A firm that rents small automation rigs to factories and test laboratories needs a belt-driven linear module: a beam on which a table runs back and forth. Each unit goes to a new customer every few weeks. It is bolted down by strangers, run in dust and dry swarf, and returned with little care. No moving belt may lie open to fingers or chips. The firm's fitters must be able to reset the belt's tension from outside with ordinary hexagon keys, leaving the table in place.

The module is sold bare. The firm adds its own geared servo, limit switches and cables, and always mounts the module lying flat.

The maker is a machine shop that works aluminium and steel. It cannot harden or grind guideways, and has €60,000 for all tooling.

| Need | Target or limit |
|---|---|
| Volume | 2,000 a year |
| Factory cost | €220 |
| Working travel | 200 mm |
| Payload | 20 kg, its centre up to 50 mm above the table's middle |
| Load on the moving table | 300 N downwards, payload included |
| Thrust | 240 N |
| Top speed | 2 m/s at 1,500 rpm on the input shaft |
| Firm's drive | 400 W, 3.8 N m after its reducer; coupling bore 10 mm, 3 mm key |
| Repeatability | 0.1 mm |
| Life before overhaul | 5,000 km |
| Size without motor | 500 x 75 x 90 mm |
| Mass | 3 kg |
| Fixtures on the table | 14 mm spigot with two M8 screws 40 mm apart; or slot 6 hammer nuts |
| Mounting | M5 slot nuts, anywhere along the beam |

## Design

**What the numbers ask for**

At 2 m/s and 1,500 rpm, one turn must move the table 2,000 / 25 = 80 mm. That is sixteen teeth of a 5 mm belt, with a pitch radius of 12.73 mm. A thrust of 240 N then needs 240 x 0.01273 = 3.1 N m, and the firm's drive gives 3.8.

The guide's worst case is full thrust with a high payload. The belt pulls 22 mm above the floor, the table's top is at 79 and the payload's centre at 129. The moment is 240 x 107 = 25.7 N m, or 395 N on each of two guide blocks 65 mm apart. Half of the 300 N table load brings this to 545 N. The belt also pulls 9.2 mm to one side of the rail, which adds 240 x 9.2 / 65 = 34 N sideways: 579 N in all.

**One rail on top, the belt inside**

The shop can't make guideways, so rail and blocks are bought: a low size 15 rail, 350 mm long, with two blocks rated at 7.8 kN. Two rails side by side would steady the table better, but their blocks alone are 68 mm wide. With the carriage's 14 mm arm, which must pass beside them on its way down to the belt, that makes 82 mm against a limit of 75. One rail on the beam's top is enough.

The belt stands on edge inside the beam, its pulleys turning about upright axes. With the axes lying across, the two runs would lie one above the other, and the nearest way out would be the top, where the rail stands. On edge, the working run lies next to the front wall. The carriage reaches it through a 4.4 mm slot there, out of the way of falling chips, and a web separates the return run.

The beam is 43 x 44 x 353 mm. Milled from solid it would start as 4.3 x 4.4 x 35.3 x 2.7 = 1,800 g of bar, to leave about 700 g. The cost aim and the volume settle on a 6063 extrusion, whose die also forms the slot for the M5 mounting nuts, the nut slot under the rail and the screw ports.

**Why sixteen teeth and no more**

Fourteen teeth give only 1.75 m/s at 1,500 rpm. Eighteen put the runs 28.6 mm apart instead of 25.5. With the working run left in place, the belt's back would then lie 20.4 mm behind the beam's centre line, and the wall begins at 18.2. Sixteen leave 1 mm there.

Teeth and journals are one piece of C45, turned, hobbed and ground. The tip diameter of 24.2 mm lets the pulley pass through the 30 mm housing bore of its own bearings. The belt is AT5, 16 mm wide, with steel cords for repeatability. Eight teeth are in mesh, so each carries 240 / 8 = 30 N.

**One end block for both ends**

Each block is milled from 6061 and is the same above and below its middle, so one part turned over serves the other end. It holds two sealed 6200 bearings between circlips in one through bore. Four M4 threads round the bore on each face take a motor adapter. The shaft is 10 mm with a 3 mm keyway, and stands 16 mm proud.

Two M4 screws hold each block in front. Behind, the bore leaves no way for a long screw, so two dowels locate it there.

**Tension set at the carriage**

Sliding one pulley is the usual way, but it needs slots in a bearing housing and a second kind of end block. Instead, both belt ends are clamped in the carriage and one clamp is drawn towards the other by an M3 x 70 screw, by up to 6 mm. Preload is estimated at 280 N, so at rated thrust a belt end may see 280 + 240 = 520 N. Ten teeth in a grooved plate take 52 N each.

With the carriage at the idler end, the screw's head lies about 60 mm behind the block's outer face. An M8 x 1 plug closes the way to it.

**Getting the pull out under a sealing band**

A brush along the slot would let fine dust through. A stainless band, 8 x 0.15 mm, lies on magnet strips and closes the slot. The yoke carries both clamps, passes a 3 mm blade through the slot, and turns upwards behind the band to a flange.

The yoke's corners are estimated at 51 MPa at rated thrust, and at 51 x 3.8 / 3.1 = 63 MPa at the drive's full torque. In the beam's 6063 they would bear only 57 for lasting load. The yoke is therefore extruded in 6061-T6, like the clamps. Its fatigue strength is about 97 MPa against 69 for 6063, which brings the 57 to 57 x 97 / 69 = 80 MPa.

The band rises 5.6 mm over an acetal glider of 160 mm radius and comes down under acetal shoes. Its sharpest bend, about 98 mm, stresses it to 200,000 x 0.15 / (2 x 98) = 153 MPa. Soft lips wipe it at both ends of the carriage.

**The arm and the table**

Four M4 screws clamp holder, yoke flange and side piece to the table's leg. A 6 mm pin ties the flange to the side piece, and a 45 mm tongue ties the side piece to the table, so the thrust doesn't rest on friction alone. The separate side piece keeps the table's section 33 mm high instead of 48.

Table, holder, yoke and clamps are sawn from extrusions, which puts their long shapes into dies and leaves short milling. The table has the spigot recess, the M8 threads and two slots for hammer nuts. The heads of its low M4 screws lie 0.2 mm below the slots' floors, so a nut slides past them.

**Where the length goes**

200 of stroke, 121 of yoke, 2 x 6 of overrun, 2 x 10 of buffer and 2 x 47 of end block make 447 mm. On a buffer, a grease nipple still stops 4.4 mm short of the end block, so in a slow run-in it doesn't strike a coupling housing there.

The buffers are polyurethane of 95 Shore A. They are meant for a slow run-in: 20.8 kg at 0.5 m/s is 2.6 J. Stopped within those 4.4 mm, that sends at least 2.6 / 0.0044 = 590 N through the yoke, or 125 MPa at its corners, so the peak must be worked out before release. At 2 m/s the energy is 42 J, and a switch at the stroke's end comes too late, as 240 N needs 42 / 240 = 0.175 m to stop the table. Shock absorbers that catch the table itself must be added at both ends before release, and they take length. Through the yoke, a stop over 25 mm would send 42 / 0.025 = 1,680 N, seven times the rated thrust.

**Small moulded parts**

Buffer, end cover, wiper cap, glider and shoe are small enough for simple two-plate moulds, which suits the tooling money. Pegs and snaps hold them, so they need no screws.

**Cables**

There are none. Pairs of M3 holes in the beam's back, at each end of the stroke, take the firm's limit switches, and the lower grooves in front can take clamp brackets, clear of the carriage.

**Building and servicing it**

1. Magnets, slot nuts and rail go on the beam.
2. One belt end is clamped on the bench, and the yoke slides in with the belt trailing.
3. The end units are built with their pulleys, and the belt is led round both. Its free end is clamped outside the beam and guided into the yoke as the idler unit closes.
4. The belt is tensioned and the plugs go in.
5. The band is laid on, then blocks, table, holder and wipers. The band's ends are clamped last, without tension, under snap covers.

A new belt means taking off the table, the band and the end units, though rail, blocks and pulley bearings stay in place. That is the price of a closed beam.

**Check against the brief**

- Travel: met, 200 mm, with 6 mm spare at each end.
- Payload and table load: met by the guide, 579 N against 7.8 kN a block.
- Thrust: to be tested. Torque is sufficient, and the yoke's corners are estimated at 51 MPa against 80 for lasting load, or 63 at the drive's full torque. A break would set the payload loose, so the yoke needs an endurance test before release.
- Stop from full speed: missed. The buffers can't take 42 J, and the model doesn't have the shock absorbers. Their size, for the 42 J and the drive's push, their brackets and a place clear of the coupling housing have to be worked out.
- Speed: met as a ratio, 2 m/s at 1,500 rpm, but missed with the full payload. Half the stroke is 100 mm, so 240 N brings 20 kg only to about 1.5 m/s. Full thrust at 2 m/s would take 480 W, more than the firm's drive gives continuously. About 11 kg can reach 2 m/s: 240 x 0.1 / 2 = 12 kg, less 0.8 of carriage. The firm must say before release whether that is enough.
- Drive and coupling: met, 3.1 N m needed; 10 mm shaft, 3 mm keyway.
- Repeatability: to be tested. If the arm's screws slip, the tongue has 0.1 mm of play and the pin 0.025, together more than the limit, so the tightening torque that keeps them from slipping has to be worked out.
- Life: guide met for fatigue, 50 x (7,800 / 579)³ = about 122,000 km against 5,000, if clean and greased. But the rail lies open on top: its wear in dust and swarf is to be tested, and a greasing interval set. Pulley bearings, belt, band and wipers are to be tested.
- Size: to be checked with the shock absorbers. Without them it is 447 x 64.3 x 79 mm, which leaves 53 mm of length, but at the drive end they must also clear the coupling housing.
- Mass: to be checked with the shock absorbers. Without them it is an estimated 2.6 kg, which leaves 0.4 kg for them, their brackets and a longer beam and rail.
- Fixtures and mounting: met, with a 14 mm recess, two M8 threads 40 mm apart, two 6 mm slots, and an M5 nut slot along the whole beam.
- Enclosed belt: met. Band, end blocks and plugs close the beam, and the holder runs 0.5 mm off it. How well the band keeps out dust is to be tested.
- Tension from outside: met, with a 4 mm key and a long 2.5 mm key.
- Rough handling: to be tested, with knocks on the bare shaft and the thin band.
- Cost and tooling: not costed. Both must be priced against €220 and €60,000 before release. Extrusions, a common end block, a common clamp section and simple moulds serve them; the shock absorbers add to the cost.
- Volume: 2,000 a year suits the dies and moulds; shop capacity is to be tested.

Two more points remain. The metal outside each circlip groove is 2.2 mm, but 1.9 at the lead-in, where the standard asks 2.1. The circlips carry almost no thrust, but the lead-in must still shrink from 0.3 to 0.1 mm. And nothing holds the table without power, so upright use would need a brake on the motor.

design.py (build123d, millimetres) builds the pieces and their assembly, and ends with product, the parts list, where each made piece names the folder of its shop programs. Its other words: bodies: what moves as one, the first standing still; joins: how the copies of a body hold; joints: a tree, each at 0 in the pose drawn; flexible: thin and springy; stops: copies that meet at the end of a range; couples: gears, screws, belts and cables; order: each copy with the way it comes from, and how far; show: about six seconds of the product at work; stands: false if it is held, hung or bolted down; mounted: what a wall, door or bench holds; bends: pressed aside as the other moves; carries: the load of its use; yearly: how many are made in a year; spec: the ratings, loads, sizes and flows of such a product; aside: pushed off its place meanwhile; tools: tool points with their payload; tolerances: datums, sizes and fits that matter, by piece. Part 1 of 2:

FILE: design.py
"""Belt-driven linear module: a slotted beam with an outside ball rail, an inside AT5 belt and a sealing band."""

import math

from build123d import *


# Beam, end blocks, yoke, holder, side piece and table are drawn about the beam's middle plane, MID above the floor.
BEAM_L, BEAM_H = 353, 44
MID = BEAM_H / 2
FRONT, BACK = -22, 21  # the slotted face, and the face opposite
CARRIAGE_X = 38
STROKE, OVERRUN = 200, 6  # the working stroke, and the free way beyond each of its ends before the buffer

# Screws
M3_CLEAR, M4_CLEAR, M4_CORE = 3.4, 4.5, 3.3
M4_BORE = 7.5  # counterbore for a socket head
M4_HEAD, M4_SINK = 2.24 * 4, 9.2  # an ISO 10642 head and its countersink
DOWEL_D, DOWEL_L, DOWEL_HOLE, DOWEL_PRESS, DOWEL_SLIP = 3, 10, 5.5, 2.98, 3.1  # the slip takes up the holes' errors of position
LEAD_IN, TAP_CHAMFER = 0.3, 0.2

# Beam
BEAM_R, WALL = 1.5, 2.8
NUT_NECK, NUT_LIP, NUT_ROOM, NUT_DEEP = 5.2, 2.3, 8.4, 4.5  # under the rail, for M4 slot 5 nuts that slide in from the end
MOUNT_LIP, MOUNT_ROOM, MOUNT_CORNER = 1.8, 12, 1.5  # underneath, a standard slot 5: M5 nuts roll in anywhere along it
LINE_W, LINE_DEEP, LINE_OUTER, LINE_INNER = 2.4, 1.1, 17.5, 9.5  # the vee lines along the faces
SIDE_GROOVES = ((8.5, 13, 1.8, 0.7), (17, 19.5, 1.2, 0))  # from, to, deep, dovetail a side
SWITCH_HOLES, SWITCH_THREAD = 19, 6  # a pair of M3 holes in the back at each end of the stroke, for a limit switch
SLOT_W, RECESS_W, RECESS_DEEP = 4.4, 8.4, 0.3  # slot for the yoke, seat for the band
MAGNET_W, MAGNET_T = (RECESS_W - SLOT_W) / 2, 1  # the seat is a magnet strip on each side of the slot
CAVITY_Y, CAVITY_Z, WEB = -18.6, 12.7, 3
POCKET_Y, POCKET_W = 10.2, 4.6  # hollows beside the nut slots
CORNER_Y, CORNER_Z = 16.5, 16.5  # screws in front, dowels behind, where the bearings leave no way for a screw
PORT_THREAD = 11
SEAT_W, SEAT_DEEP = 15.1, 0.5  # the rail's seat

# Low size 15 profile rail and its blocks
RAIL_L, RAIL_W, RAIL_H, RAIL_PITCH, RAIL_END, RAIL_SINK, RAIL_EDGE = 350, 15, 12.5, 60, 30, 5.3, 0.6
RAIL_HALF = ((RAIL_W / 2, 0), (RAIL_W / 2, 3.2), (5.4, 5), (5.4, 7.4), (RAIL_W / 2, 9.3), (RAIL_W / 2, 10.8), (6, RAIL_H))
RAIL_HOLES = [RAIL_END - RAIL_L / 2 + k * RAIL_PITCH for k in range(6)]
RAIL_Z = BEAM_H - SEAT_DEEP
CAP_T, CAP_GRIP = 1.1, 0.15  # hole caps are sold so much over their holes
BLOCK_W, BLOCK_H, BLOCK_GAP, BLOCK_BODY, BLOCK_L = 34, 24, 4.5, 39.8, 55
BLOCK_HOLES, BLOCK_THREAD, BLOCK_PITCH = 26, 6, 65
SEAL_T, NIPPLE_Z, NIPPLE_THREAD, NIPPLE_HOLE = 1.6, 18.5, 5, 6.5
SEAL_SCREW_Y, SEAL_SCREW_Z, SEAL_SCREW_L, SEAL_THREAD = 12, 11, 11, 5

# AT5 belt and pulleys
PITCH, TEETH, BELT_W = 5, 16, 16
BELT_BACK, BELT_LAND = 0.99, 0.51  # outside and inside the pitch line
TOOTH_H, TOOTH_TIP, TOOTH_ANGLE = 1.2, 2.5, 25
TOOTH_ROOT = TOOTH_TIP + 2 * TOOTH_H * math.tan(math.radians(TOOTH_ANGLE))
LEAD = PITCH * TEETH
PITCH_R = LEAD / (2 * math.pi)
GROOVE_R = PITCH_R - BELT_LAND - TOOTH_H  # the belt's teeth seat on the grooves' floors, and its lands run 0.1 clear
GROOVE_W, GROOVE_DEEP, GROOVE_EDGE = 2.6, 1.1, 0.4  # AT5 groove of little backlash: floor, depth, and the radius at root and tip
PULLEY_D, PULLEY_FACE = 2 * (GROOVE_R + GROOVE_DEEP), 17
WASHER_D, WASHER_HOLE, WASHER_T, SHIM_D, SHIM_T = 29, 10.6, 0.5, 16, 0.5
SHOULDER_R = 0.4  # the ground corner between journal and shoulder lies in the guide washer's hole

# End block, with sealed 6200 bearings of C3 clearance and DIN 472 circlips
END_L, END_FRONT, END_BEVEL_Y, END_BEVEL, END_EDGE = 47, -30, -19, 2.5, 0.5
END_HALF = ((BACK, MID - END_EDGE), (BACK - END_EDGE, MID), (END_BEVEL_Y, MID), (END_FRONT, MID - END_BEVEL))
PULLEY_X, PULLEY_Y = (BEAM_L + END_L) / 2, 3.5
BEARING_BORE, BEARING_D, BEARING_W, INNER_RING_D = 10, 30, 9, 16.4
SEAT_D = BEARING_D - 0.01  # J7: a tighter seat would use up the bearings' clearance
BEARING_Z = PULLEY_FACE / 2 + WASHER_T + SHIM_T  # a bearing's inner face
CLIP_Z = BEARING_Z + BEARING_W
CLIP_T, CLIP_GROOVE_D, CLIP_GROOVE_W, CLIP_B, CLIP_LUG, CLIP_EYE, CLIP_GAP = 1.2, 31.4, 1.3, 3, 4.8, 2, 5.5
MOTOR_HOLES = [(s * x, y) for x, y in ((18.5, 11.5), (16.5, -9.5)) for s in (-1, 1)]
MOTOR_THREAD = 7
CHANNEL_W, BAND_Y = 26, FRONT + RECESS_DEEP  # the channel's floor is level with the band's seat
SNAP_W, SNAP_DEEP = 1.8, 0.6  # grooves for the cover
WINDOW_H = 20  # the guide washers steer the belt before it can meet a window's corner
WORK_WINDOW, RETURN_WINDOW = (-10.9, 11.8, 4.2, 29.5), (15, 6.4, 3.1, 21)  # middle, width, corner, depth
END_GRIP = 41  # metal under the screw heads
PLUG_D, PLUG_PITCH, PLUG_L, PLUG_COLLAR, PLUG_T = 8, 1, 8, 12, 3  # a DIN 908 M8x1 plug shuts the way to the tension screw
PLUG_SEAT, PLUG_THREAD = PLUG_COLLAR + 1, PLUG_L + 2 * PLUG_PITCH
JOURNAL_D, SHAFT_D = BEARING_BORE + 0.01, BEARING_BORE - 0.01  # m5 in the bearings, h7 for the coupling
JOURNAL_END, SHAFT_END, SHAFT_CHAMFER = CLIP_Z + 0.5, MID + 16, 0.5
KEY_W, KEY_DEEP, KEY_L = 3, 1.8, 15  # DIN 6885 keyway
CENTRE_D = 2.5

# Buffers of 95 Shore A polyurethane
# They take a motor's stall, or the payload from 0.5 m/s, before a grease nipple comes over an end block.
BUFFER_T, BUFFER_FROM, BUFFER_TO, BUFFER_H, BUFFER_DRAFT = 10, -18.2, 0.5, 24.6, 1
BUFFER_SLIT_W, BUFFER_SLIT_H, BUFFER_BAY, BUFFER_PEG_Y, BUFFER_PEG_Z = 5, 18.4, 6.2, -2.4, 6

# Sealing band, its clamps and covers
BAND_W, BAND_T, BAND_L = 8, 0.15, 440
BAND_CLAMP_X, BAND_CLAMP_L, BAND_CLAMP_W, BAND_CLAMP_T, BAND_CLAMP_R = -11, 16, 22.2, 2, 1
BAND_SCREW_Z, BAND_THREAD = 7.5, 7
COVER_L, COVER_W, COVER_WALL, COVER_DRAFT = 25, CHANNEL_W - 0.1, 1.2, 1
COVER_H, COVER_NOTCH = BAND_Y - END_FRONT, 1
BARB, BARB_L, BARB_H, COVER_PARTING = 0.45, 10, 1.75, 1.25  # ramps on both sides, so that the cover pulls off again
RIB_T, RIB_Z, RIB_PLAY = 1.2, 6, 0.2  # ribs place the cover on the clamp, and stand on the clamp if the cover is turned

# The band's way through the holder: up a hollow arc under each shoe, and over the glider's crown
LIFT, LIFT_X, CROWN_R = 5.6, 53.5, 160
HOLLOW_R = (LIFT_X**2 + LIFT**2) / (2 * LIFT) - CROWN_R
CROWN_X = LIFT_X * CROWN_R / (CROWN_R + HOLLOW_R)  # where the two arcs meet
GLIDER_L, GLIDER_POCKET, GLIDER_PEGS, GLIDER_PEG_D, GLIDER_PEG_L, GLIDER_HOLE, GLIDER_HOLE_L = 68, 42, 30, 2.1, 1.7, 2, 2
SHOE_L, SHOE_GAP, SHOE_NOSE, SHOE_PEG_Y, SHOE_HOLE, SHOE_DRAFT, SHOE_PLAY = 14, 0.3, 1.5, -25.3, 9, 0.5, 0.1

# Yoke and belt clamps
RUN_Y = PULLEY_Y - PITCH_R  # pitch line of the working run
YOKE_L = BEAM_L - STROKE - 2 * (OVERRUN + BUFFER_T)
YOKE_BACK, YOKE_FRONT, YOKE_Z, YOKE_WALL = -18, 0, 12, 1.8
BLADE_T, BRIDGE_L, BRIDGE_R, BRIDGE_IN, BRIDGE_OUT = 3, 40, 3.2, -22.6, -25
ROOT_R, BLADE_END_R = 0.8, 1  # the thrust reverses through these corners: along blade and bridge, and at the blade's ends
FLANGE_L, FLANGE_OUT, FLANGE_Z0, FLANGE_Z1 = 103, -37.5, 5.2, 9.2
CLAMP_L, CLAMP_X, CLAMP_PLAY, CLAMP_SLOT_W, CLAMP_SLOT_Y = 10 * PITCH, PITCH, 0.2, 16.8, -5.2
CLAMP_R, CLAMP_NOSE = 1, 0.8  # the nose leads into the yoke
CLAMP_SCREW_PITCH, CLAMP_SCREW_L, CLAMP_PIN_X, CLAMP_PIN_L = 3 * PITCH, 5, 25, 24
CLAMP_SCREWS = [CLAMP_L / 2 + k * CLAMP_SCREW_PITCH for k in (-1, 0, 1)]
TENSION_Y, TENSION_THREAD, TENSION_SCREW_L = -13.2, 17, 70  # one screw, in the belt's middle plane
PLATE_Y, PLATE_LIP, PLATE_BAR, PLATE_PLAY = -5.6, 2, 5, 0.05

# Holder, side piece and table
TABLE_L, SIDE_OUT, SIDE_IN, TIE_Y = 104, -40, -26, -33.5
HOLDER_H, HOLDER_IN, HOLDER_ROOM, HOLDER_LINE, HOLDER_R = 18, -22.5, -28, 3.8, 0.8
HOLDER_SCREWS, HOLDER_SEAM, LEG_THREAD = (-43, -33, 33, 43), 0.4, 9  # the screws clamp holder, yoke and side piece to the table
FACE_HOLES, FACE_THREAD = 50, 8
WIPER_T, LIP_T, LIP_ROOT, LIP_SQUEEZE = 1.8, 0.7, -23.7, 0.3
PEG_D, PEG_BARB, PEG_L, PEG_HOLE, PEG_YS = 3.1, 3.6, 3, 3, (-31, -36.5)
TONGUE_L, TONGUE_PLAY, TONGUE_Z, JOINT_Z, JOINT_GAP, JOINT_EDGE = 45, 0.1, 39.5, 24.3, 0.3, 0.5
TABLE_Z, TABLE_BACK, BEVEL_Y, BEVEL_Z = MID + 35, 24, -24, 43
TABLE_SEAT = RAIL_Z + BLOCK_H - MID
SHOULDER_H, TABLE_FLOOR = 3, 3  # the blocks' locating edge, and metal under the screw heads
TABLE_SLOT_Y, TABLE_SLOT_W, TABLE_SLOT_LIP, TABLE_SLOT_ROOM, TABLE_SLOT_DEEP = 16, 6, 1.8, 12, 5.5  # slot 6 of profile 20, for hammer nuts
LOW_HEAD = 2.8  # DIN 7984 M4: the heads of the table's screws lie under the slots' floor
TABLE_BORE, TABLE_TAP, TABLE_TAP_PITCH, SPIGOT_D, SPIGOT_DEEP = 8, 8, 40, 14, 1.5
BLOCK_SCREWS = [(s * BLOCK_PITCH / 2 + u * BLOCK_HOLES / 2, v * BLOCK_HOLES / 2) for s in (-1, 1) for u in (-1, 1) for v in (-1, 1)]
PIN_BORE, PIN_Z, PIN_HEAD_D, PIN_HEAD_H, PIN_FLAT, PIN_FLAT_L = 9, 41.5, 7.5, 2.5, 2.6, 3
PIN_D, PIN_CLEAR, PIN_FIT, PIN_LAND = 6, 6.6, 0.025, 10  # the ground land is so much over the reamed holes, the shank so much under
PIN_L = PIN_Z + HOLDER_H / 2

LOW, HIGH = (Align.CENTER, Align.CENTER, Align.MIN), (Align.CENTER, Align.CENTER, Align.MAX)


def between(u0, u1, v0, v1, radius=0):
    """A rectangle given by its sides."""
    with BuildSketch(mode=Mode.PRIVATE) as sketch:
        with Locations(((u0 + u1) / 2, (v0 + v1) / 2)):
            if radius:
                RectangleRounded(abs(u1 - u0), abs(v1 - v0), radius)
            else:
                Rectangle(abs(u1 - u0), abs(v1 - v0))
    return sketch.sketch


def front_face(y):
    """The face at y that looks to the front, with x along the travel and y up."""
    return Plane.XZ.offset(-y)


def beam_section():
    """The beam as extruded: the slot is still closed."""
    lines = [((y, s * MID), 0) for y in (-LINE_OUTER, LINE_OUTER) for s in (-1, 1)]
    lines += [((y, -MID), 0) for y in (-LINE_INNER, LINE_INNER)]
    lines += [((BACK, s * z), 90) for z in (LINE_INNER, LINE_OUTER) for s in (-1, 1)]
    with BuildSketch() as hollow:
        add(between(CAVITY_Y, BACK - WALL, -CAVITY_Z, CAVITY_Z))
        with GridLocations(2 * POCKET_Y, 1, 2, 1):
            Rectangle(POCKET_W, BEAM_H - 2 * WALL)
        with Locations((PULLEY_Y, 0)):
            Rectangle(WEB, BEAM_H, mode=Mode.SUBTRACT)
        fillet(hollow.vertices().filter_by(lambda v: abs(v.Y) > CAVITY_Z - 0.1), 0.6)
    with BuildSketch() as mounting_slot:
        add(between(-MOUNT_ROOM / 2, MOUNT_ROOM / 2, MOUNT_LIP - MID, MOUNT_LIP + NUT_DEEP - MID))
        chamfer(mounting_slot.vertices().group_by(Axis.Y)[-1], MOUNT_CORNER)
        fillet(mounting_slot.vertices(), 0.4)
    with BuildSketch() as section:
        add(between(FRONT, BACK, -MID, MID, BEAM_R))
        add(hollow.sketch, mode=Mode.SUBTRACT)
        add(mounting_slot.sketch, mode=Mode.SUBTRACT)
        add(between(-NUT_ROOM / 2, NUT_ROOM / 2, MID - NUT_LIP, MID - NUT_LIP - NUT_DEEP, 0.4), mode=Mode.SUBTRACT)
        for s in (-1, 1):
            add(between(-NUT_NECK / 2, NUT_NECK / 2, s * MID, s * (MID - NUT_LIP)), mode=Mode.SUBTRACT)
            for low, high, deep, dovetail in SIDE_GROOVES:
                with BuildSketch(mode=Mode.SUBTRACT) as groove:
                    Polygon(*[(FRONT, s * low), (FRONT + deep, s * (low - dovetail)), (FRONT + deep, s * (high + dovetail)), (FRONT, s * high)][::s], align=None)
                    fillet(groove.vertices().group_by(Axis.X)[-1], 0.4)
            with Locations((-CORNER_Y, s * CORNER_Z)):
                Circle(M4_CORE / 2, mode=Mode.SUBTRACT)
        with Locations(*[Location(at, turn) for at, turn in lines]):
            Polygon((-LINE_W / 2, 0), (0, -LINE_DEEP), (LINE_W / 2, 0), (0, LINE_DEEP), align=None, mode=Mode.SUBTRACT)
    return section.sketch


def make_beam():
    section = beam_section()
    with BuildPart() as beam:
        extrude(Plane.YZ * section, amount=BEAM_L / 2, both=True)
        with BuildSketch(Plane.YZ):
            add(between(-SEAT_W / 2, SEAT_W / 2, MID - SEAT_DEEP, MID))
            add(between(FRONT, CAVITY_Y, -SLOT_W / 2, SLOT_W / 2))
            add(between(FRONT, BAND_Y + MAGNET_T, -RECESS_W / 2, RECESS_W / 2))
        extrude(amount=BEAM_L / 2, both=True, mode=Mode.SUBTRACT)
        for side in (-1, 1):
            with BuildSketch(Plane.YZ.offset(side * BEAM_L / 2)):
                with Locations(*[(-CORNER_Y, s * CORNER_Z) for s in (-1, 1)]):
                    Circle(2)
            extrude(amount=-side * PORT_THREAD, mode=Mode.SUBTRACT)
            with Locations(*[Plane((side * BEAM_L / 2, CORNER_Y, s * CORNER_Z), z_dir=(side, 0, 0)) for s in (-1, 1)]):
                CounterSinkHole(DOWEL_SLIP / 2, DOWEL_SLIP / 2 + LEAD_IN, DOWEL_HOLE, 90)
            with Locations(*[Plane(((side * STROKE + s * SWITCH_HOLES) / 2, BACK, LINE_OUTER), z_dir=(0, 1, 0)) for s in (-1, 1)]):
                Hole(1.5, SWITCH_THREAD)
    return beam.part


def end_block_section():
    with BuildSketch() as section:
        Polygon(*END_HALF, *[(y, -z) for y, z in END_HALF[::-1]], align=None)
        add(between(END_FRONT, BAND_Y, -CHANNEL_W / 2, CHANNEL_W / 2), mode=Mode.SUBTRACT)
        add(between(BAND_Y - SNAP_W, BAND_Y, -CHANNEL_W / 2 - SNAP_DEEP, CHANNEL_W / 2 + SNAP_DEEP), mode=Mode.SUBTRACT)
    return section.sketch


def make_end_block():
    """The beam lies towards +x. Turned over, the same block serves the other end."""
    section = end_block_section()
    seat, groove = SEAT_D / 2, CLIP_GROOVE_D / 2
    bore = [(seat, CLIP_Z), (groove, CLIP_Z), (groove, CLIP_Z + CLIP_GROOVE_W), (seat, CLIP_Z + CLIP_GROOVE_W), (seat, MID - LEAD_IN), (seat + LEAD_IN, MID), (0, MID)]
    with BuildPart() as block:
        extrude(Plane.YZ * section, amount=END_L / 2, both=True)
        for y, width, corner, depth in (WORK_WINDOW, RETURN_WINDOW):
            extrude(Plane.YZ.offset(END_L / 2) * between(y - width / 2, y + width / 2, -WINDOW_H / 2, WINDOW_H / 2, corner), amount=-depth, mode=Mode.SUBTRACT)
        for s in (-1, 1):
            with Locations(*[Plane((x, y, s * MID), z_dir=(0, 0, s)) for x, y in MOTOR_HOLES]):
                CounterSinkHole(2, 2 + TAP_CHAMFER, MOTOR_THREAD, 90)
            with Locations(Plane((-END_L / 2, -CORNER_Y, s * CORNER_Z), z_dir=(-1, 0, 0))):
                CounterBoreHole(M4_CLEAR / 2, M4_BORE / 2, END_L - END_GRIP, END_L)
            with Locations(Plane((END_L / 2, BUFFER_PEG_Y, s * BUFFER_PEG_Z), z_dir=(1, 0, 0))):
                CounterSinkHole(PEG_HOLE / 2, PEG_HOLE / 2 + LEAD_IN, PEG_L + 1, 90)
            with Locations(Plane((END_L / 2, CORNER_Y, s * CORNER_Z), z_dir=(1, 0, 0))):
                CounterSinkHole(DOWEL_PRESS / 2, DOWEL_D / 2 + LEAD_IN, DOWEL_HOLE, 90)
            with Locations(Plane((BAND_CLAMP_X, BAND_Y, s * BAND_SCREW_Z), z_dir=(0, -1, 0))):
                Hole(1.5, BAND_THREAD)
        with Locations(Plane((-END_L / 2, TENSION_Y, 0), z_dir=(-1, 0, 0))):
            CounterBoreHole(PLUG_D / 2, PLUG_SEAT / 2, PLUG_T, PLUG_T + PLUG_THREAD)
            Hole((PLUG_D - PLUG_PITCH) / 2, END_L / 2)
        with BuildSketch(Plane((0, PULLEY_Y, 0), x_dir=(0, 1, 0), z_dir=(1, 0, 0))):
            Polygon(*bore, *[(r, -z) for r, z in bore[::-1]], align=None)
        revolve(axis=Axis((0, PULLEY_Y, 0), (0, 0, 1)), mode=Mode.SUBTRACT)
    return block.part


def pulley_section():
    """Sixteen AT5 grooves, the first on the x axis."""
    floor, top = math.sqrt(GROOVE_R**2 - GROOVE_W**2 / 4), PULLEY_D / 2
    mouth = GROOVE_W / 2 + (top - floor) * math.tan(math.radians(TOOTH_ANGLE))
    with BuildSketch() as section:
        Circle(PULLEY_D / 2)
        with PolarLocations(0, TEETH):
            Polygon((floor, -GROOVE_W / 2), (top, -mouth), (top, mouth), (floor, GROOVE_W / 2), align=None, mode=Mode.SUBTRACT)
        Circle(GROOVE_R)
        fillet(section.vertices(), GROOVE_EDGE)
    return section.sketch


def pulley(top):
    """Teeth and journals in one piece, with a centre hole in each end; the shaft ends at top."""
    section = pulley_section()
    with BuildPart() as part:
        Cylinder(JOURNAL_D / 2, 2 * JOURNAL_END)
        Cylinder(SHAFT_D / 2, top, align=LOW)
        chamfer([part.edges().sort_by(Axis.Z)[k] for k in (0, -1)], SHAFT_CHAMFER)
        extrude(section, amount=PULLEY_FACE / 2, both=True)
        shoulders = part.faces().filter_by(Plane.XY).sort_by(SortBy.AREA)[-2:]
        fillet([face.inner_wires()[0].edge() for face in shoulders], SHOULDER_R)
        for z, way in ((-JOURNAL_END, 0), (top, 180)):
            with Locations(Location((0, 0, z), (way, 0, 0))):
                Cone(CENTRE_D / 2, 0, CENTRE_D / 2 / math.tan(math.radians(30)), align=LOW, mode=Mode.SUBTRACT)
    return part.part


def make_drive_pulley():
    blank = pulley(SHAFT_END)
    with BuildPart() as part:
        add(blank)
        with BuildSketch(front_face(KEY_DEEP - SHAFT_D / 2)):
            with Locations((0, SHAFT_END)):
                SlotOverall(2 * KEY_L, KEY_W, rotation=90)
        extrude(amount=KEY_DEEP, mode=Mode.SUBTRACT)
    return part.part


def make_idler_pulley():
    return pulley(JOURNAL_END)


def ring(outer, inner, thickness):
    with BuildPart() as part:
        Cylinder(outer / 2, thickness, align=LOW)
        Hole(inner / 2)
    return part.part


def make_guide_washer():
    return ring(WASHER_D, WASHER_HOLE, WASHER_T)


def barbed_peg():
    """Hangs from z = 0. It is soft, and is pressed into a drilled hole."""
    with BuildPart() as peg:
        Cylinder(PEG_D / 2, PEG_L, align=HIGH)
        with Locations((0, 0, -PEG_L), (0, 0, -PEG_L * 2 / 3)):
            Cone(PEG_D / 2, PEG_BARB / 2, PEG_L / 3, align=LOW)
    return peg.part


def make_buffer():
    """Lies on its seat, z = 0, with x across the beam. The belt runs through its slit."""
    peg, belt = barbed_peg(), RUN_Y + (BELT_LAND + TOOTH_H - BELT_BACK) / 2
    with BuildPart() as pad:
        extrude(between(BUFFER_FROM, BUFFER_TO, -BUFFER_H / 2, BUFFER_H / 2, 1), amount=BUFFER_T, taper=BUFFER_DRAFT)
        extrude(between(belt - BUFFER_SLIT_W / 2, belt + BUFFER_SLIT_W / 2, -BUFFER_SLIT_H / 2, BUFFER_SLIT_H / 2, 1), amount=BUFFER_T, taper=-BUFFER_DRAFT, mode=Mode.SUBTRACT)
        with BuildSketch():
            with Locations((TENSION_Y, 0)):
                Circle(BUFFER_BAY / 2)
        extrude(amount=BUFFER_T, taper=-BUFFER_DRAFT, mode=Mode.SUBTRACT)
        with Locations(*[(BUFFER_PEG_Y, s * BUFFER_PEG_Z) for s in (-1, 1)]):
            add(peg)
    return pad.part


def make_band_clamp():
    with BuildPart() as plate:
        with BuildSketch():
            RectangleRounded(BAND_CLAMP_L, BAND_CLAMP_W, BAND_CLAMP_R)
            with GridLocations(1, 2 * BAND_SCREW_Z, 1, 2):
                Circle(M3_CLEAR / 2, mode=Mode.SUBTRACT)
        extrude(amount=BAND_CLAMP_T)
    return plate.part


def cover_room():
    with BuildPart() as room:
        with BuildSketch():
            RectangleRounded(COVER_L - 2 * COVER_WALL, COVER_W - 2 * COVER_WALL, 0.6)
        extrude(amount=COVER_H - COVER_WALL, taper=COVER_DRAFT)
        fillet(room.edges().group_by(Axis.Z)[-1], 0.4)
        with BuildSketch(Plane.XY.offset(COVER_H - COVER_WALL)):
            with GridLocations(COVER_L, 2 * RIB_Z, 2, 2):
                Rectangle(COVER_L - BAND_CLAMP_L - 2 * RIB_PLAY, RIB_T)
        extrude(amount=COVER_WALL - COVER_H, taper=COVER_DRAFT / 2, mode=Mode.SUBTRACT)
    return room.part


def make_end_cover():
    """A cap with its rim on z = 0, widest at the mould's parting. Of its two notches, one passes the band and one takes a blade to lift it."""
    edge, room = COVER_W / 2, cover_room()
    with BuildPart() as cover:
        with BuildSketch(Plane.XY.offset(COVER_PARTING)) as outline:
            RectangleRounded(COVER_L, COVER_W, 0.8)
        extrude(amount=COVER_H - COVER_PARTING, taper=COVER_DRAFT)
        extrude(outline.sketch, amount=-COVER_PARTING, taper=3)
        fillet(cover.edges().group_by(Axis.Z)[-1], 0.4)
        with BuildSketch(Plane.YZ):
            for s in (-1, 1):
                Polygon((s * (edge - 0.5), 0), (s * (edge - 0.05), 0), (s * (edge + BARB), COVER_PARTING), (s * (edge - 0.05), BARB_H), (s * (edge - 0.5), BARB_H), align=None)
        extrude(amount=BARB_L / 2, both=True)
        add(room, mode=Mode.SUBTRACT)
        Box(COVER_L, RECESS_W, COVER_NOTCH, align=LOW, mode=Mode.SUBTRACT)
    return cover.part


def yoke_section():
    """A channel for the clamps, a blade through the slot, a bridge under the band and a flange for the holder."""
    inside = YOKE_Z - YOKE_WALL
    roots = [(y, s * BLADE_T / 2) for y in (YOKE_BACK, BRIDGE_IN) for s in (-1, 1)] + [(BRIDGE_OUT, FLANGE_Z0)]
    with BuildSketch() as section:
        add(between(YOKE_BACK, YOKE_FRONT, -YOKE_Z, YOKE_Z, 0.6))
        add(between(YOKE_BACK + YOKE_WALL, YOKE_FRONT - YOKE_WALL, -inside, inside), mode=Mode.SUBTRACT)
        add(between(YOKE_FRONT - YOKE_WALL, YOKE_FRONT, YOKE_WALL - inside, inside - YOKE_WALL), mode=Mode.SUBTRACT)
        add(between(BRIDGE_IN, YOKE_BACK, -BLADE_T / 2, BLADE_T / 2))
        add(between(BRIDGE_OUT, BRIDGE_IN, -BAND_W / 2, FLANGE_Z0))
        add(between(FLANGE_OUT, BRIDGE_IN, FLANGE_Z0, FLANGE_Z1))
        fillet([section.vertices().sort_by_distance(root)[0] for root in roots], ROOT_R)
    return section.sketch


def yoke_cutback(side):
    """The room beyond one end of blade and bridge, where the band comes down to the beam."""
    with BuildPart() as room:
        with BuildSketch(front_face(YOKE_BACK)):
            add(between(side * BRIDGE_L / 2, side * YOKE_L, -YOKE_Z, FLANGE_Z0, BRIDGE_R))
        extrude(amount=YOKE_BACK - FLANGE_OUT)
        fillet(room.edges().group_by(Axis.Y)[-1], BLADE_END_R)
    return room.part


def make_yoke():
    section, cutbacks = yoke_section(), [yoke_cutback(side) for side in (-1, 1)]
    with BuildPart() as yoke:
        extrude(Plane.YZ * section, amount=YOKE_L / 2, both=True)
        for cutback in cutbacks:
            add(cutback, mode=Mode.SUBTRACT)
        with BuildSketch(front_face(YOKE_BACK)):
            for s in (-1, 1):
                add(between(s * FLANGE_L / 2, s * YOKE_L, -YOKE_Z, YOKE_Z))
        extrude(amount=YOKE_BACK - FLANGE_OUT, mode=Mode.SUBTRACT)
        with Locations(*[(x, TIE_Y) for x in HOLDER_SCREWS]):
            Hole(M4_CLEAR / 2)
        with Locations((0, TIE_Y, FLANGE_Z1)):
            CounterSinkHole(PIN_D / 2, PIN_D / 2 + LEAD_IN, FLANGE_Z1 - FLANGE_Z0, 90)
        with Locations((-CLAMP_X - CLAMP_PIN_X, TENSION_Y)):
            Hole(DOWEL_PRESS / 2)
        with Locations(front_face(BRIDGE_OUT)):
            with GridLocations(GLIDER_PEGS, 1, 2, 1):
                Hole(GLIDER_HOLE / 2, GLIDER_HOLE_L)
    return yoke.part


def make_band_glider():
    """The crown that carries the band over the yoke's bridge. Its underside lies on z = 0, level with the bridge's."""
    crown, bridge = LIFT + BRIDGE_IN - BAND_Y, BRIDGE_IN - BRIDGE_OUT
    with BuildPart() as glider:
        with BuildSketch():
            RectangleRounded(GLIDER_L, BAND_W + 0.6, 1)
        extrude(amount=crown + 1, taper=1)
        with BuildSketch(Plane.XZ):
            with Locations((0, crown - CROWN_R)):
                Circle(CROWN_R)
        extrude(amount=BAND_W, both=True, mode=Mode.INTERSECT)
        Box(GLIDER_POCKET, 2 * BAND_W, bridge, align=LOW, mode=Mode.SUBTRACT)
        with Locations(*[(s * GLIDER_PEGS / 2, 0, bridge) for s in (-1, 1)]):
            Cylinder(GLIDER_PEG_D / 2, GLIDER_PEG_L, align=HIGH)
        chamfer(glider.edges().filter_by(lambda edge: abs(edge.center().Z - bridge + GLIDER_PEG_L) < 0.001).filter_by(GeomType.CIRCLE), LEAD_IN)
    return glider.part


def clamp_section():
    """A sleeve round belt and toothed plate, which slides in the yoke's channel. It is too low for the plate to lift off the teeth."""
    half = YOKE_Z - YOKE_WALL - CLAMP_PLAY
    with BuildSketch() as section:
        add(between(YOKE_BACK + YOKE_WALL + CLAMP_PLAY, YOKE_FRONT - YOKE_WALL - CLAMP_PLAY, -half, half, CLAMP_R))
        add(between(CLAMP_SLOT_Y, YOKE_FRONT, YOKE_WALL - half, half - YOKE_WALL, CLAMP_R))
        add(between(RUN_Y - BELT_BACK, CLAMP_SLOT_Y, -CLAMP_SLOT_W / 2, CLAMP_SLOT_W / 2), mode=Mode.SUBTRACT)
    return section.sketch


def clamp_sleeve():
    """Runs from its inner end, x = 0, out along the belt."""
    section = clamp_section()
    with BuildPart() as sleeve:
        extrude(Plane.YZ * section, amount=CLAMP_L)
        chamfer(sleeve.faces().sort_by(Axis.X)[0].outer_wire().edges(), CLAMP_NOSE)
        with Locations(*[Plane((x, YOKE_FRONT, 0), z_dir=(0, 1, 0)) for x in CLAMP_SCREWS]):
            Hole(2, YOKE_FRONT - CLAMP_SLOT_Y)
    return sleeve.part


def make_fixed_clamp():
    sleeve = clamp_sleeve()
    with BuildPart() as clamp:
        add(sleeve)
        with Locations(Plane((0, TENSION_Y, 0), z_dir=(-1, 0, 0))):
            Hole(1.5, TENSION_THREAD)
        with Locations((CLAMP_PIN_X, TENSION_Y)):
            Hole(DOWEL_PRESS / 2)
    return clamp.part


def make_tension_clamp():
    sleeve = clamp_sleeve()
    with BuildPart() as clamp:
        add(sleeve)
        with Locations(Plane((CLAMP_L, TENSION_Y, 0), z_dir=(1, 0, 0))):
            CounterSinkHole(M3_CLEAR / 2, M3_CLEAR / 2 + LEAD_IN, CLAMP_L, 90)
    return clamp.part


def toothed_plate_section():
    """Ten AT5 grooves, and a lip that hooks behind the sleeve."""
    land, root, tip = RUN_Y + BELT_LAND, TOOTH_ROOT / 2 + PLATE_PLAY, TOOTH_TIP / 2 + PLATE_PLAY
    with BuildSketch() as section:
        add(between(-PLATE_LIP, CLAMP_L, land, PLATE_Y))
        add(between(-PLATE_LIP, 0, PLATE_Y, land + PLATE_BAR))
        with Locations((CLAMP_L / 2, land)):
            with GridLocations(PITCH, 1, CLAMP_L // PITCH, 1):
                Polygon((-root, 0), (root, 0), (tip, TOOTH_H), (-tip, TOOTH_H), align=None, mode=Mode.SUBTRACT)
    return section.sketch


def make_toothed_plate():
    section = toothed_plate_section()
    with BuildPart() as plate:
        extrude(section, amount=BELT_W / 2, both=True)
    return plate.part


def holder_section():
    with BuildSketch() as section:
        add(between(SIDE_OUT, HOLDER_IN, -HOLDER_H / 2, FLANGE_Z1 - HOLDER_SEAM, HOLDER_R))
        add(between(HOLDER_ROOM, HOLDER_IN, -FLANGE_Z0, FLANGE_Z0), mode=Mode.SUBTRACT)
        add(between(FLANGE_OUT - 0.3, HOLDER_IN, FLANGE_Z0, HOLDER_H / 2), mode=Mode.SUBTRACT)
        with Locations((SIDE_OUT, -HOLDER_LINE), (SIDE_OUT, HOLDER_LINE)):
            Rectangle(0.5, 0.5, rotation=45, mode=Mode.SUBTRACT)
    return section.sketch


def make_holder():
    section = holder_section()
    with BuildPart() as holder:
        extrude(Plane.YZ * section, amount=TABLE_L / 2, both=True)
        with Locations(*[Plane((x, TIE_Y, -HOLDER_H / 2), z_dir=(0, 0, -1)) for x in HOLDER_SCREWS]):
            CounterSinkHole(M4_CLEAR / 2, M4_SINK / 2, HOLDER_H, 90)
        with Locations((0, TIE_Y)):
            Hole(PIN_CLEAR / 2)
        with Locations(front_face(SIDE_OUT)):
            with GridLocations(FACE_HOLES, 1, 2, 1):
                CounterSinkHole(2.5, 2.5 + TAP_CHAMFER, FACE_THREAD, 90)
        with Locations(*[Plane((s * TABLE_L / 2, y, 0), z_dir=(s, 0, 0)) for s in (-1, 1) for y in PEG_YS]):
            CounterSinkHole(PEG_HOLE / 2, PEG_HOLE / 2 + LEAD_IN, PEG_L + 1, 90)
    return holder.part


def wiper_lip():
    """Leans away from the holder, and is drawn as moulded: the band bends it back."""
    tip = BAND_Y - BAND_T + LIP_SQUEEZE
    with BuildPart() as lip:
        with BuildSketch(Plane.XZ):
            Polygon((LIP_ROOT, 0), (tip, WIPER_T - LIP_T), (tip, WIPER_T), (LIP_ROOT, LIP_T), align=None)
        extrude(amount=BAND_W / 2 - 0.2, both=True)
    return lip.part


def make_wiper_cap():
    """Lies on its seat, z = 0, with x across the beam. Two pegs go into the holder, and the third carries the shoe."""
    peg, lip = barbed_peg(), wiper_lip()
    with BuildPart() as cap:
        with BuildSketch():
            add(between(SIDE_OUT - 0.3, HOLDER_IN, -HOLDER_H / 2, HOLDER_H / 2, 1.5))
            add(between(LIP_ROOT, HOLDER_IN, -FLANGE_Z0, FLANGE_Z0), mode=Mode.SUBTRACT)
        extrude(amount=WIPER_T)
        add(lip)
        with Locations(*[(y, 0) for y in (*PEG_YS, SHOE_PEG_Y)]):
            add(peg)
    return cap.part


def make_band_shoe():
    """Stands on the end that meets the wiper cap, with x across the beam. Its back lies in the holder, and its sole leads the band down."""
    with BuildPart() as shoe:
        extrude(between(HOLDER_ROOM + SHOE_PLAY, BAND_Y, -BAND_W / 2, BAND_W / 2), amount=SHOE_L, taper=SHOE_DRAFT)
        with BuildSketch(Plane.XZ):
            with Locations((BAND_Y - HOLLOW_R, TABLE_L / 2 - LIFT_X)):
                Circle(HOLLOW_R - BAND_T - SHOE_GAP)
        extrude(amount=BAND_W, both=True, mode=Mode.INTERSECT)
        fillet(shoe.edges().group_by(Axis.Z)[-1].sort_by(Axis.X)[-1], SHOE_NOSE)
        with Locations(Plane((SHOE_PEG_Y, 0, 0), z_dir=(0, 0, -1))):
            CounterSinkHole(PEG_HOLE / 2, PEG_HOLE / 2 + LEAD_IN, SHOE_HOLE, 90)
    return shoe.part


def make_side_piece():
    half = (TONGUE_L - TONGUE_PLAY) / 2
    with BuildPart() as piece:
        with BuildSketch(front_face(SIDE_IN)):
            add(between(-TABLE_L / 2, TABLE_L / 2, FLANGE_Z1, JOINT_Z))
            add(between(-half, half, FLANGE_Z1, TONGUE_Z - JOINT_GAP))
        extrude(amount=SIDE_IN - SIDE_OUT)
        chamfer(piece.edges().filter_by(Axis.Z).group_by(Axis.Z)[-1], JOINT_EDGE)
        with Locations(*[(x, TIE_Y) for x in HOLDER_SCREWS]):
            Hole(M4_CLEAR / 2)
        with Locations((0, TIE_Y, TONGUE_Z - JOINT_GAP)):
            CounterSinkHole(PIN_D / 2, PIN_D / 2 + LEAD_IN, TONGUE_Z - FLANGE_Z1, 90)
    return piece.part


def table_section(stock=0):
    """With stock: as extruded, before the foot of the leg, the blocks' seat and its locating edge are milled."""
    seat, edge = TABLE_SEAT - stock, -BLOCK_W / 2 + stock
    with BuildSketch() as section:
        Polygon((TABLE_BACK, seat), (TABLE_BACK, TABLE_Z), (BEVEL_Y, TABLE_Z), (SIDE_OUT, BEVEL_Z), (SIDE_OUT, JOINT_Z - stock), (SIDE_IN, JOINT_Z - stock),
                (SIDE_IN, TABLE_SEAT - SHOULDER_H), (edge, TABLE_SEAT - SHOULDER_H), (edge, seat), align=None)
        for y in (-TABLE_SLOT_Y, TABLE_SLOT_Y):
            add(between(y - TABLE_SLOT_W / 2, y + TABLE_SLOT_W / 2, TABLE_Z - TABLE_SLOT_LIP, TABLE_Z), mode=Mode.SUBTRACT)
            add(between(y - TABLE_SLOT_ROOM / 2, y + TABLE_SLOT_ROOM / 2, TABLE_Z - TABLE_SLOT_DEEP, TABLE_Z - TABLE_SLOT_LIP, 0.6), mode=Mode.SUBTRACT)
    return section.sketch


def make_table():
    section = table_section()
    with BuildPart() as table:
        extrude(Plane.YZ * section, amount=TABLE_L / 2, both=True)
        extrude(front_face(SIDE_IN) * between(-TONGUE_L / 2, TONGUE_L / 2, JOINT_Z, TONGUE_Z), amount=SIDE_IN - SIDE_OUT, mode=Mode.SUBTRACT)
        with Locations(Plane.XY.offset(TABLE_Z)):
            with Locations(*BLOCK_SCREWS):
                CounterBoreHole(M4_CLEAR / 2, TABLE_BORE / 2, TABLE_Z - TABLE_SEAT - TABLE_FLOOR, TABLE_Z - TABLE_SEAT)
            with GridLocations(TABLE_TAP_PITCH, 1, 2, 1):
                CounterSinkHole(TABLE_TAP / 2, TABLE_TAP / 2 + TAP_CHAMFER, TABLE_Z - TABLE_SEAT, 90)
            Hole(SPIGOT_D / 2, SPIGOT_DEEP)
            with Locations((0, TIE_Y)):
                CounterBoreHole(PIN_CLEAR / 2, PIN_BORE / 2, TABLE_Z - PIN_Z, TABLE_Z - TONGUE_Z)
        with Locations(*[Plane((x, TIE_Y, JOINT_Z), z_dir=(0, 0, -1)) for x in HOLDER_SCREWS]):
            Hole(2, LEG_THREAD)
    return table.part


def make_tie_pin():
    """The head bears on z = 0. The land is pressed into the side piece, and the shank takes the thrust from the yoke."""
    with BuildPart() as pin:
        Cylinder((PIN_D - PIN_FIT) / 2, PIN_L, align=HIGH)
        chamfer(pin.edges().sort_by(Axis.Z)[0], 0.5)
        Cylinder((PIN_D + PIN_FIT) / 2, PIN_LAND, align=HIGH)
        Cylinder(PIN_HEAD_D / 2, PIN_HEAD_H, align=LOW)
        with BuildSketch(Plane.XY.offset(PIN_HEAD_H)):
            add(between(-PIN_HEAD_D, PIN_HEAD_D, -PIN_HEAD_D, -PIN_FLAT))
        extrude(amount=-PIN_FLAT_L, mode=Mode.SUBTRACT)
    return pin.part


# Bought parts


def rail_section(play=0):
    half = [(y + play, z + play * (z == RAIL_H)) for y, z in RAIL_HALF]
    with BuildSketch(mode=Mode.PRIVATE) as section:
        Polygon(*half, *[(-y, z) for y, z in half[::-1]], align=None)
    return section.sketch


def make_rail():
    with BuildPart() as rail:
        extrude(Plane.YZ * rail_section(), amount=RAIL_L / 2, both=True)
        chamfer([edge for k in (0, -1) for edge in rail.faces().sort_by(Axis.X)[k].edges()], RAIL_EDGE)
        with Locations(*[(x, 0, RAIL_H) for x in RAIL_HOLES]):
            CounterBoreHole(M4_CLEAR / 2, M4_BORE / 2, RAIL_SINK)
    return rail.part


def make_rail_cap():
    with BuildPart() as cap:
        Cylinder((M4_BORE + CAP_GRIP) / 2, CAP_T, align=LOW)
        chamfer(cap.edges().sort_by(Axis.Z)[0], 0.2)
    return cap.part


def block_section(inset, corner, play):
    with BuildSketch(mode=Mode.PRIVATE) as section:
        add(between(inset - BLOCK_W / 2, BLOCK_W / 2 - inset, BLOCK_GAP, BLOCK_H - 2 * inset))
        chamfer(section.vertices().group_by(Axis.Y)[-1], corner)
        add(rail_section(play), mode=Mode.SUBTRACT)
    return section.sketch


def make_guide_block():
    with BuildPart() as block:
        extrude(Plane.YZ * block_section(0, 0.5, 0.05), amount=BLOCK_BODY / 2, both=True)
        with Locations((0, 0, BLOCK_H)):
            with GridLocations(BLOCK_HOLES, BLOCK_HOLES, 2, 2):
                Hole(2, BLOCK_THREAD)
        with Locations(*[Plane((u * BLOCK_BODY / 2, v * SEAL_SCREW_Y, SEAL_SCREW_Z), z_dir=(u, 0, 0)) for u in (-1, 1) for v in (-1, 1)]):
            Hole(1, SEAL_THREAD)
    return block.part


def make_return_cap():
    length = (BLOCK_L - BLOCK_BODY) / 2 - SEAL_T
    with BuildPart() as cap:
        extrude(Plane.YZ.offset(BLOCK_BODY / 2) * block_section(0.3, 1.5, 0.4), amount=length)
        with BuildSketch(Plane.XY.offset(BLOCK_H - 0.6)):  # the closed top port for oil
            with Locations((BLOCK_BODY / 2 + length / 2, 0)):
                Circle(2.7)
                Circle(2.2, mode=Mode.SUBTRACT)
        extrude(amount=-0.4, mode=Mode.SUBTRACT)
        with Locations(*[Plane((BLOCK_BODY / 2 + length / 2, s * (BLOCK_W / 2 - 0.3), NIPPLE_Z), z_dir=(0, s, 0)) for s in (-1, 1)]):
            Hole(1.8, 1.5)  # and the side ports, each over a sunk panel
        with Locations(*[(BLOCK_BODY / 2 + length / 2, s * (BLOCK_W / 2 - 0.3), SEAL_SCREW_Z - 0.5) for s in (-1, 1)]):
            Box(3, 0.5, 9, mode=Mode.SUBTRACT)
        with Locations(Plane((BLOCK_L / 2, 0, NIPPLE_Z), z_dir=(1, 0, 0))):
            Hole(2, NIPPLE_HOLE)
        with Locations(*[Plane((BLOCK_L / 2, s * SEAL_SCREW_Y, SEAL_SCREW_Z), z_dir=(1, 0, 0)) for s in (-1, 1)]):
            Hole(1.1)
    return cap.part


def make_end_seal():
    with BuildPart() as seal:
        extrude(Plane.YZ.offset(BLOCK_L / 2 - SEAL_T) * block_section(0.4, 1.5, 0.1), amount=SEAL_T)
        with Locations(*[Plane((BLOCK_L / 2, s * SEAL_SCREW_Y, SEAL_SCREW_Z), z_dir=(1, 0, 0)) for s in (-1, 1)]):
            Hole(1.1)
        with Locations(Plane((BLOCK_L / 2, 0, NIPPLE_Z), z_dir=(1, 0, 0))):
            Hole(2.1)
    return seal.part


def make_seal_screw():
    with BuildPart() as screw:
        Cylinder(1.9, 1, align=LOW)
        Cylinder(1, SEAL_SCREW_L, align=HIGH)
        with Locations((0, 0, 1)):
            Box(2.2, 0.5, 1, mode=Mode.SUBTRACT)
            Box(0.5, 2.2, 1, mode=Mode.SUBTRACT)
    return screw.part


def make_grease_nipple():
    with BuildPart() as nipple:
        with BuildSketch():
            RegularPolygon(2.5, 6, major_radius=False)
        extrude(amount=2.5)
        Cylinder(2, NIPPLE_THREAD, align=HIGH)
        Cylinder(1.6, 4, align=LOW)
        with Locations((0, 0, 4.4)):
            Sphere(2.1, arc_size1=-40, arc_size2=55)
        with Locations(nipple.faces().sort_by(Axis.Z)[-1]):
            Hole(0.6, 0.5)
    return nipple.part


def make_bearing_outer():
    """The outer ring with both seals."""
    with BuildPart() as outer:
        add(ring(BEARING_D, INNER_RING_D + 0.2, BEARING_W))
        for z in (0, BEARING_W):
            with Locations((0, 0, z)):
                Cylinder(BEARING_D / 2 - 2.3, 0.6, mode=Mode.SUBTRACT)
    return outer.part


def make_circlip():
    outer = CLIP_GROOVE_D / 2
    reach, across = outer - CLIP_LUG + CLIP_EYE, CLIP_GAP / 2 + CLIP_EYE
    turn = math.asin(across / reach)
    with BuildPart() as clip:
        with BuildSketch() as flat:
            Circle(outer + CLIP_B)
            with Locations((0, -0.2 * CLIP_B)):
                Circle(outer - 0.8 * CLIP_B, mode=Mode.SUBTRACT)
            with Locations(Rot(0, 0, math.degrees(turn))):
                with Locations((-CLIP_GAP / 4, -outer)):
                    Rectangle(2 * CLIP_EYE + CLIP_GAP / 2, 2 * CLIP_LUG)
            mirror(about=Plane.YZ)
            Circle(outer, mode=Mode.INTERSECT)
            Rectangle(CLIP_GAP, 2 * outer, align=(Align.CENTER, Align.MAX), mode=Mode.SUBTRACT)
            fillet(flat.vertices(), 0.2 * CLIP_B)
            with Locations(*[(s * across, -reach * math.cos(turn)) for s in (-1, 1)]):
                Circle(CLIP_EYE / 2, mode=Mode.SUBTRACT)
        extrude(amount=CLIP_T)
    return clip.part


def make_slot_nut():
    """Slot 5 nut with a sprung ball; its shoulders lie on z = 0."""
    half = [(2.7, -3.7), (4, -2.4), (4, 0), (2.4, 0), (2.4, 0.8)]
    with BuildPart() as nut:
        with BuildSketch(Plane.YZ.offset(-4)):
            Polygon(*half, *[(-y, z) for y, z in half[::-1]], align=None)
        extrude(amount=11.5)
        with Locations((5.9, 0, 1 - NUT_DEEP)):
            Sphere(1)
        Hole(2)
    return nut.part


def belt_point(s, out):
    """The point s along the pitch line, anticlockwise from the middle of the working run, and out beyond that line."""
    half_turns, s = divmod(s + PULLEY_X, 2 * PULLEY_X + LEAD / 2)
    side, turn = (-1) ** int(half_turns), max(s - 2 * PULLEY_X, 0) / PITCH_R
    return side * (min(s - PULLEY_X, PULLEY_X) + (PITCH_R + out) * math.sin(turn)), -side * (PITCH_R + out) * math.cos(turn)


def make_belt():
    """Open-ended, drawn round both pulleys with its ends in the clamps."""
    tooth = ((-TOOTH_ROOT / 2, 0), (-TOOTH_TIP / 2, TOOTH_H), (TOOTH_TIP / 2, TOOTH_H), (TOOTH_ROOT / 2, 0))
    start, count = CARRIAGE_X + CLAMP_X, (4 * PULLEY_X + LEAD - 2 * CLAMP_X) // PITCH
    teeth = [belt_point(start + (k + 0.5) * PITCH + u, -BELT_LAND - depth) for k in range(int(count)) for u, depth in tooth]
    inside = [belt_point(start, -BELT_LAND), *teeth, belt_point(start + count * PITCH, -BELT_LAND)]
    r = PITCH_R + BELT_BACK
    with BuildPart() as belt:
        with BuildSketch():
            with BuildLine():
                Polyline((PULLEY_X, -r), (start, -r), *inside, (CARRIAGE_X - CLAMP_X, -r), (-PULLEY_X, -r))
                ThreePointArc((-PULLEY_X, -r), (-PULLEY_X - r, 0), (-PULLEY_X, r))
                Line((-PULLEY_X, r), (PULLEY_X, r))
                ThreePointArc((PULLEY_X, r), (PULLEY_X + r, 0), (PULLEY_X, -r))
            make_face()
        extrude(amount=BELT_W / 2, both=True)
    return belt.part


def make_sealing_band():
    """Lies on the magnet strips, and lifts over the glider between the shoes."""
    turn = math.asin(CROWN_X / CROWN_R)
    with BuildPart() as band:
        with BuildSketch():
            with BuildLine():
                for out in (0, BAND_T):
                    feet = [(CARRIAGE_X + s * LIFT_X, BAND_Y - out) for s in (-1, 1)]
                    knees = [(CARRIAGE_X + s * (CROWN_R + out) * math.sin(turn), BAND_Y - LIFT + CROWN_R - (CROWN_R + out) * math.cos(turn)) for s in (-1, 1)]
                    ThreePointArc(knees[0], (CARRIAGE_X, BAND_Y - LIFT - out), knees[1])
                    for s, foot, knee in zip((-1, 1), feet, knees):
                        TangentArc(foot, knee, tangent=(-s, 0))
                        Line(foot, (s * BAND_L / 2, BAND_Y - out))
                for s in (-1, 1):
                    Line((s * BAND_L / 2, BAND_Y), (s * BAND_L / 2, BAND_Y - BAND_T))
            make_face()
        extrude(amount=BAND_W / 2, both=True)
    return band.part


def make_magnet_strip():
    with BuildPart() as strip:
        Box(BEAM_L - 1, MAGNET_T, MAGNET_W)
    return strip.part


def screw(outline, key, socket):
    """A socket screw turned from its outline (radius, z); key across flats, socket deep."""
    top = outline[-1][1]
    with BuildPart() as part:
        with BuildSketch(Plane.XZ):
            Polygon((0, outline[0][1]), *outline, (0, top), align=None)
        revolve(axis=Axis.Z)
        with BuildSketch(Plane.XY.offset(top)):
            RegularPolygon(key / 2, 6, major_radius=False)
        extrude(amount=-socket, mode=Mode.SUBTRACT)
    return part.part


def tip(d, length):
    return (0.38 * d, -length), (d / 2, 0.12 * d - length)


def make_cap_screw(d, length):
    head, key = {3: (5.5, 2.5), 4: (7, 3)}[d]
    return screw([*tip(d, length), (d / 2, 0), (head / 2, 0), (head / 2, 0.9 * d), (0.45 * head, d)], key, 0.55 * d)


def make_low_head_screw(length):
    return screw([*tip(4, length), (2, 0), (3.5, 0), (3.5, LOW_HEAD - 0.4), (3.1, LOW_HEAD)], 2.5, 2.3)


def make_screw_plug():
    relief = [(PLUG_D / 2, -1.5 * PLUG_PITCH), (PLUG_D / 2 - 0.8 * PLUG_PITCH, -1.5 * PLUG_PITCH), (PLUG_D / 2 - 0.8 * PLUG_PITCH, 0)]
    return screw([*tip(PLUG_D, PLUG_L), *relief, (PLUG_COLLAR / 2, 0), (PLUG_COLLAR / 2, PLUG_T - 0.5), (PLUG_COLLAR / 2 - 0.5, PLUG_T)], 4, 4)


def make_countersunk_screw(length):
    return screw([*tip(4, length), (2, 2 - M4_HEAD / 2), (M4_HEAD / 2, 0)], 2.5, 1.8)

def make_button_screw(length):
    return screw([*tip(3, length), (1.5, 0), (2.85, 0), (2.85, 0.25), (2.6, 0.66), (2, 1.3), (1.25, 1.65)], 2, 1)


def make_set_screw(d, length):
    return screw([*tip(d, length), (d / 2, 0)], d / 2, 1.5)


def make_dowel(length):
    with BuildPart() as dowel:
        Cylinder(DOWEL_D / 2, length, align=LOW)
        chamfer(dowel.edges().filter_by(GeomType.CIRCLE), LEAD_IN)
    return dowel.part


def copies(name, *numbers):
    return [f"{name}-{n}" for n in numbers]


def thread(d, start, way, length, male=False):
    return {"male": male, "d": d, "pitch": {2: 0.4, 4: 0.7, PLUG_D: PLUG_PITCH}[d], "from": list(start), "to": [p + w * length for p, w in zip(start, way)]}


def put(names, way, travel):
    return {"put": names, "from": way, "travel": travel}


def on_belt(name):
    return {"put": [name], "along": "Timing belt-1"}


def shifted(steps, shift):
    """All the copies that these steps put, each with the same shift."""
    return {name: shift for step in steps for name in step.get("put", []) if name[0] != "@"} | {
        name: shift for step in steps for name in shifted(step.get("steps", []), shift)}


UP, DOWN, LEFT, RIGHT, AHEAD, BEHIND = [0, 0, 1], [0, 0, -1], [-1, 0, 0], [1, 0, 0], [0, -1, 0], [0, 1, 0]
SIX, EIGHT = range(1, 7), range(1, 9)
TRAVEL = [s * (STROKE / 2 + OVERRUN) - CARRIAGE_X for s in (-1, 1)]  # from buffer to buffer
TURNS = [mm * 360 / LEAD for mm in TRAVEL]
WORK_TURNS = [(s * STROKE / 2 - CARRIAGE_X) * 360 / LEAD for s in (-1, 1)]
TOOL_POINT = [CARRIAGE_X, 0, MID + TABLE_Z]
BLOCK = "guide block EGH15CA for profile rail 15, 7.8 kN"
EXTRUDED = {"material": "aluminium 6063-T6", "finish": "anodised aluminium"}
FROM_BAR = {"material": "aluminium 6061-T6", "finish": "anodised aluminium"}


def guide_block_steps(n):
    """A block comes assembled, and runs on from the rail's end."""
    return put([f"Guide block-{n}", *copies("Return cap", 2 * n - 1, 2 * n), *copies("End seal", 2 * n - 1, 2 * n),
                *copies("Seal screw", *range(4 * n - 3, 4 * n + 1)), f"Grease nipple-{n}"], RIGHT, 230)


def end_unit(n, pulley_name):
    """The bearings are pressed up to the pulley's shoulders by their inner rings. The set then slides into the warmed block, down to the lower circlip."""
    back, pair = (RIGHT, LEFT)[n - 1], (2 * n - 1, 2 * n)
    pulley_set = [{"put": [pulley_name]}]
    for k, way in zip(pair, (DOWN, UP)):
        pulley_set += [put([f"Guide washer-{k}"], way, 40), put([f"Shim-{k}"], way, 40), put([f"Bearing outer ring-{k}", f"Bearing inner ring-{k}"], way, 40)]
    return [{"group": f"pulley {n}", "steps": pulley_set},
            {"group": f"end {n}", "steps": [{"put": [f"End block-{n}"]}, put(copies("Dowel", *pair), back, 15), put([f"Buffer-{n}"], back, 15),
                                            put([f"Circlip-{pair[0]}"], DOWN, 30), put([f"@pulley {n}"], UP, 50), put([f"Circlip-{pair[1]}"], UP, 30)]}]


BEAM_STEPS = [
    {"put": ["Beam-1"]},
    put(copies("Magnet strip", 1, 2), AHEAD, 10),
    put(copies("Slot nut", *SIX), RIGHT, 340),
    put(["Rail-1"], UP, 20),
    put(copies("Rail screw", *SIX), UP, 30),
    put(copies("Rail cap", *SIX), UP, 10),
]
DRIVE_UNIT, IDLER_UNIT = end_unit(1, "Drive pulley-1"), end_unit(2, "Idler pulley-1")
# With the slider at the drive end, and the idler unit held half a beam's length off, 100 of the belt's free end stand out of that unit.
BEAM_CLEAR = shifted(BEAM_STEPS + DRIVE_UNIT, [-BEAM_L / 2, 0, 0])

product = {
    "name": "Belt-driven linear module",
    "yearly": 2000,
    "pieces": {
        "Beam": {"folder": "beam", **EXTRUDED},
        "End block": {"folder": "end_block", **FROM_BAR},
        "Drive pulley": {"folder": "drive_pulley", "material": "steel C45", "finish": "blackened steel"},
        "Idler pulley": {"folder": "idler_pulley", "material": "steel C45", "finish": "blackened steel"},
        "Guide washer": {"folder": "guide_washer", "material": "stainless steel 304", "finish": "stainless steel"},
        "Buffer": {"folder": "buffer", "material": "TPU", "finish": "black plastic"},
        "Band clamp": {"folder": "band_clamp", "material": "stainless steel 304", "finish": "stainless steel"},
        "End cover": {"folder": "end_cover", "material": "ABS", "finish": "#2283bd plastic"},
        "Yoke": {"folder": "yoke", **EXTRUDED, "material": "aluminium 6061-T6"},  # 6063 would tire at the corners
        "Band glider": {"folder": "band_glider", "material": "acetal (POM)", "finish": "white plastic"},
        "Band shoe": {"folder": "band_shoe", "material": "acetal (POM)", "finish": "white plastic"},
        "Fixed clamp": {"folder": "fixed_clamp", "material": "aluminium 6061-T6", "finish": "aluminium"},
        "Tension clamp": {"folder": "tension_clamp", "material": "aluminium 6061-T6", "finish": "aluminium"},
        "Toothed plate": {"folder": "toothed_plate", "material": "aluminium 6061-T6", "finish": "aluminium"},
        "Holder": {"folder": "holder", **EXTRUDED},
        "Wiper cap": {"folder": "wiper_cap", "material": "TPU", "finish": "#2283bd plastic"},
        "Side piece": {"folder": "side_piece", **FROM_BAR},
        "Table": {"folder": "table", **EXTRUDED},
        "Tie pin": {"folder": "tie_pin", "material": "stainless steel 303", "finish": "stainless steel"},
        "Rail": {"bought": "profile rail 15, low, EGR15U, 350 long", "material": "bearing steel", "finish": "polished steel", "grams": 435},
        "Rail cap": {"bought": "rail hole cap C4, 7.5 mm", "material": "PA6", "finish": "#2f8a52 plastic", "grams": 0.1},
        "Access plug": {"bought": "screw plug DIN908 M8x1, steel, hexagon socket 4", "material": "mild steel S235", "finish": "zinc steel", "grams": 5.1,
                        "threads": [thread(PLUG_D, (0, 0, -1.5 * PLUG_PITCH), DOWN, PLUG_L - 1.5 * PLUG_PITCH, male=True)]},
        "Guide block": {"bought": BLOCK, "material": "bearing steel", "finish": "ground steel", "grams": 135,
                        "threads": [*[thread(4, (u * BLOCK_HOLES / 2, v * BLOCK_HOLES / 2, BLOCK_H), DOWN, BLOCK_THREAD) for u in (-1, 1) for v in (-1, 1)],
                                    *[thread(2, (u * BLOCK_BODY / 2, v * SEAL_SCREW_Y, SEAL_SCREW_Z), (-u, 0, 0), SEAL_THREAD) for u in (-1, 1) for v in (-1, 1)]]},
        "Return cap": {"bought": BLOCK, "material": "acetal (POM)", "finish": "#23803f plastic", "grams": 4.5,
                       "threads": [thread(4, (BLOCK_L / 2 - SEAL_T, 0, NIPPLE_Z), LEFT, NIPPLE_HOLE - SEAL_T)]},
        "End seal": {"bought": BLOCK, "material": "acetal (POM)", "finish": "#b8323f plastic", "grams": 2},
        "Seal screw": {"bought": BLOCK, "material": "mild steel", "finish": "blackened steel", "grams": 0.3,
                       "threads": [thread(2, (0, 0, 0), DOWN, SEAL_SCREW_L, male=True)]},
        "Grease nipple": {"bought": BLOCK, "material": "brass", "finish": "nickel", "grams": 1.2,
                          "threads": [thread(4, (0, 0, 0), DOWN, NIPPLE_THREAD, male=True)]},
        "Bearing outer ring": {"bought": "BEARING 6200", "finish": "#33211f plastic"},
        "Bearing inner ring": {"bought": "BEARING 6200", "finish": "ground steel"},
        "Circlip": {"bought": "bore circlip DIN 472 30 x 1.2, groove 31.4 x 1.3", "material": "spring steel", "finish": "blackened spring steel", "grams": 1.95, "flexible": True},
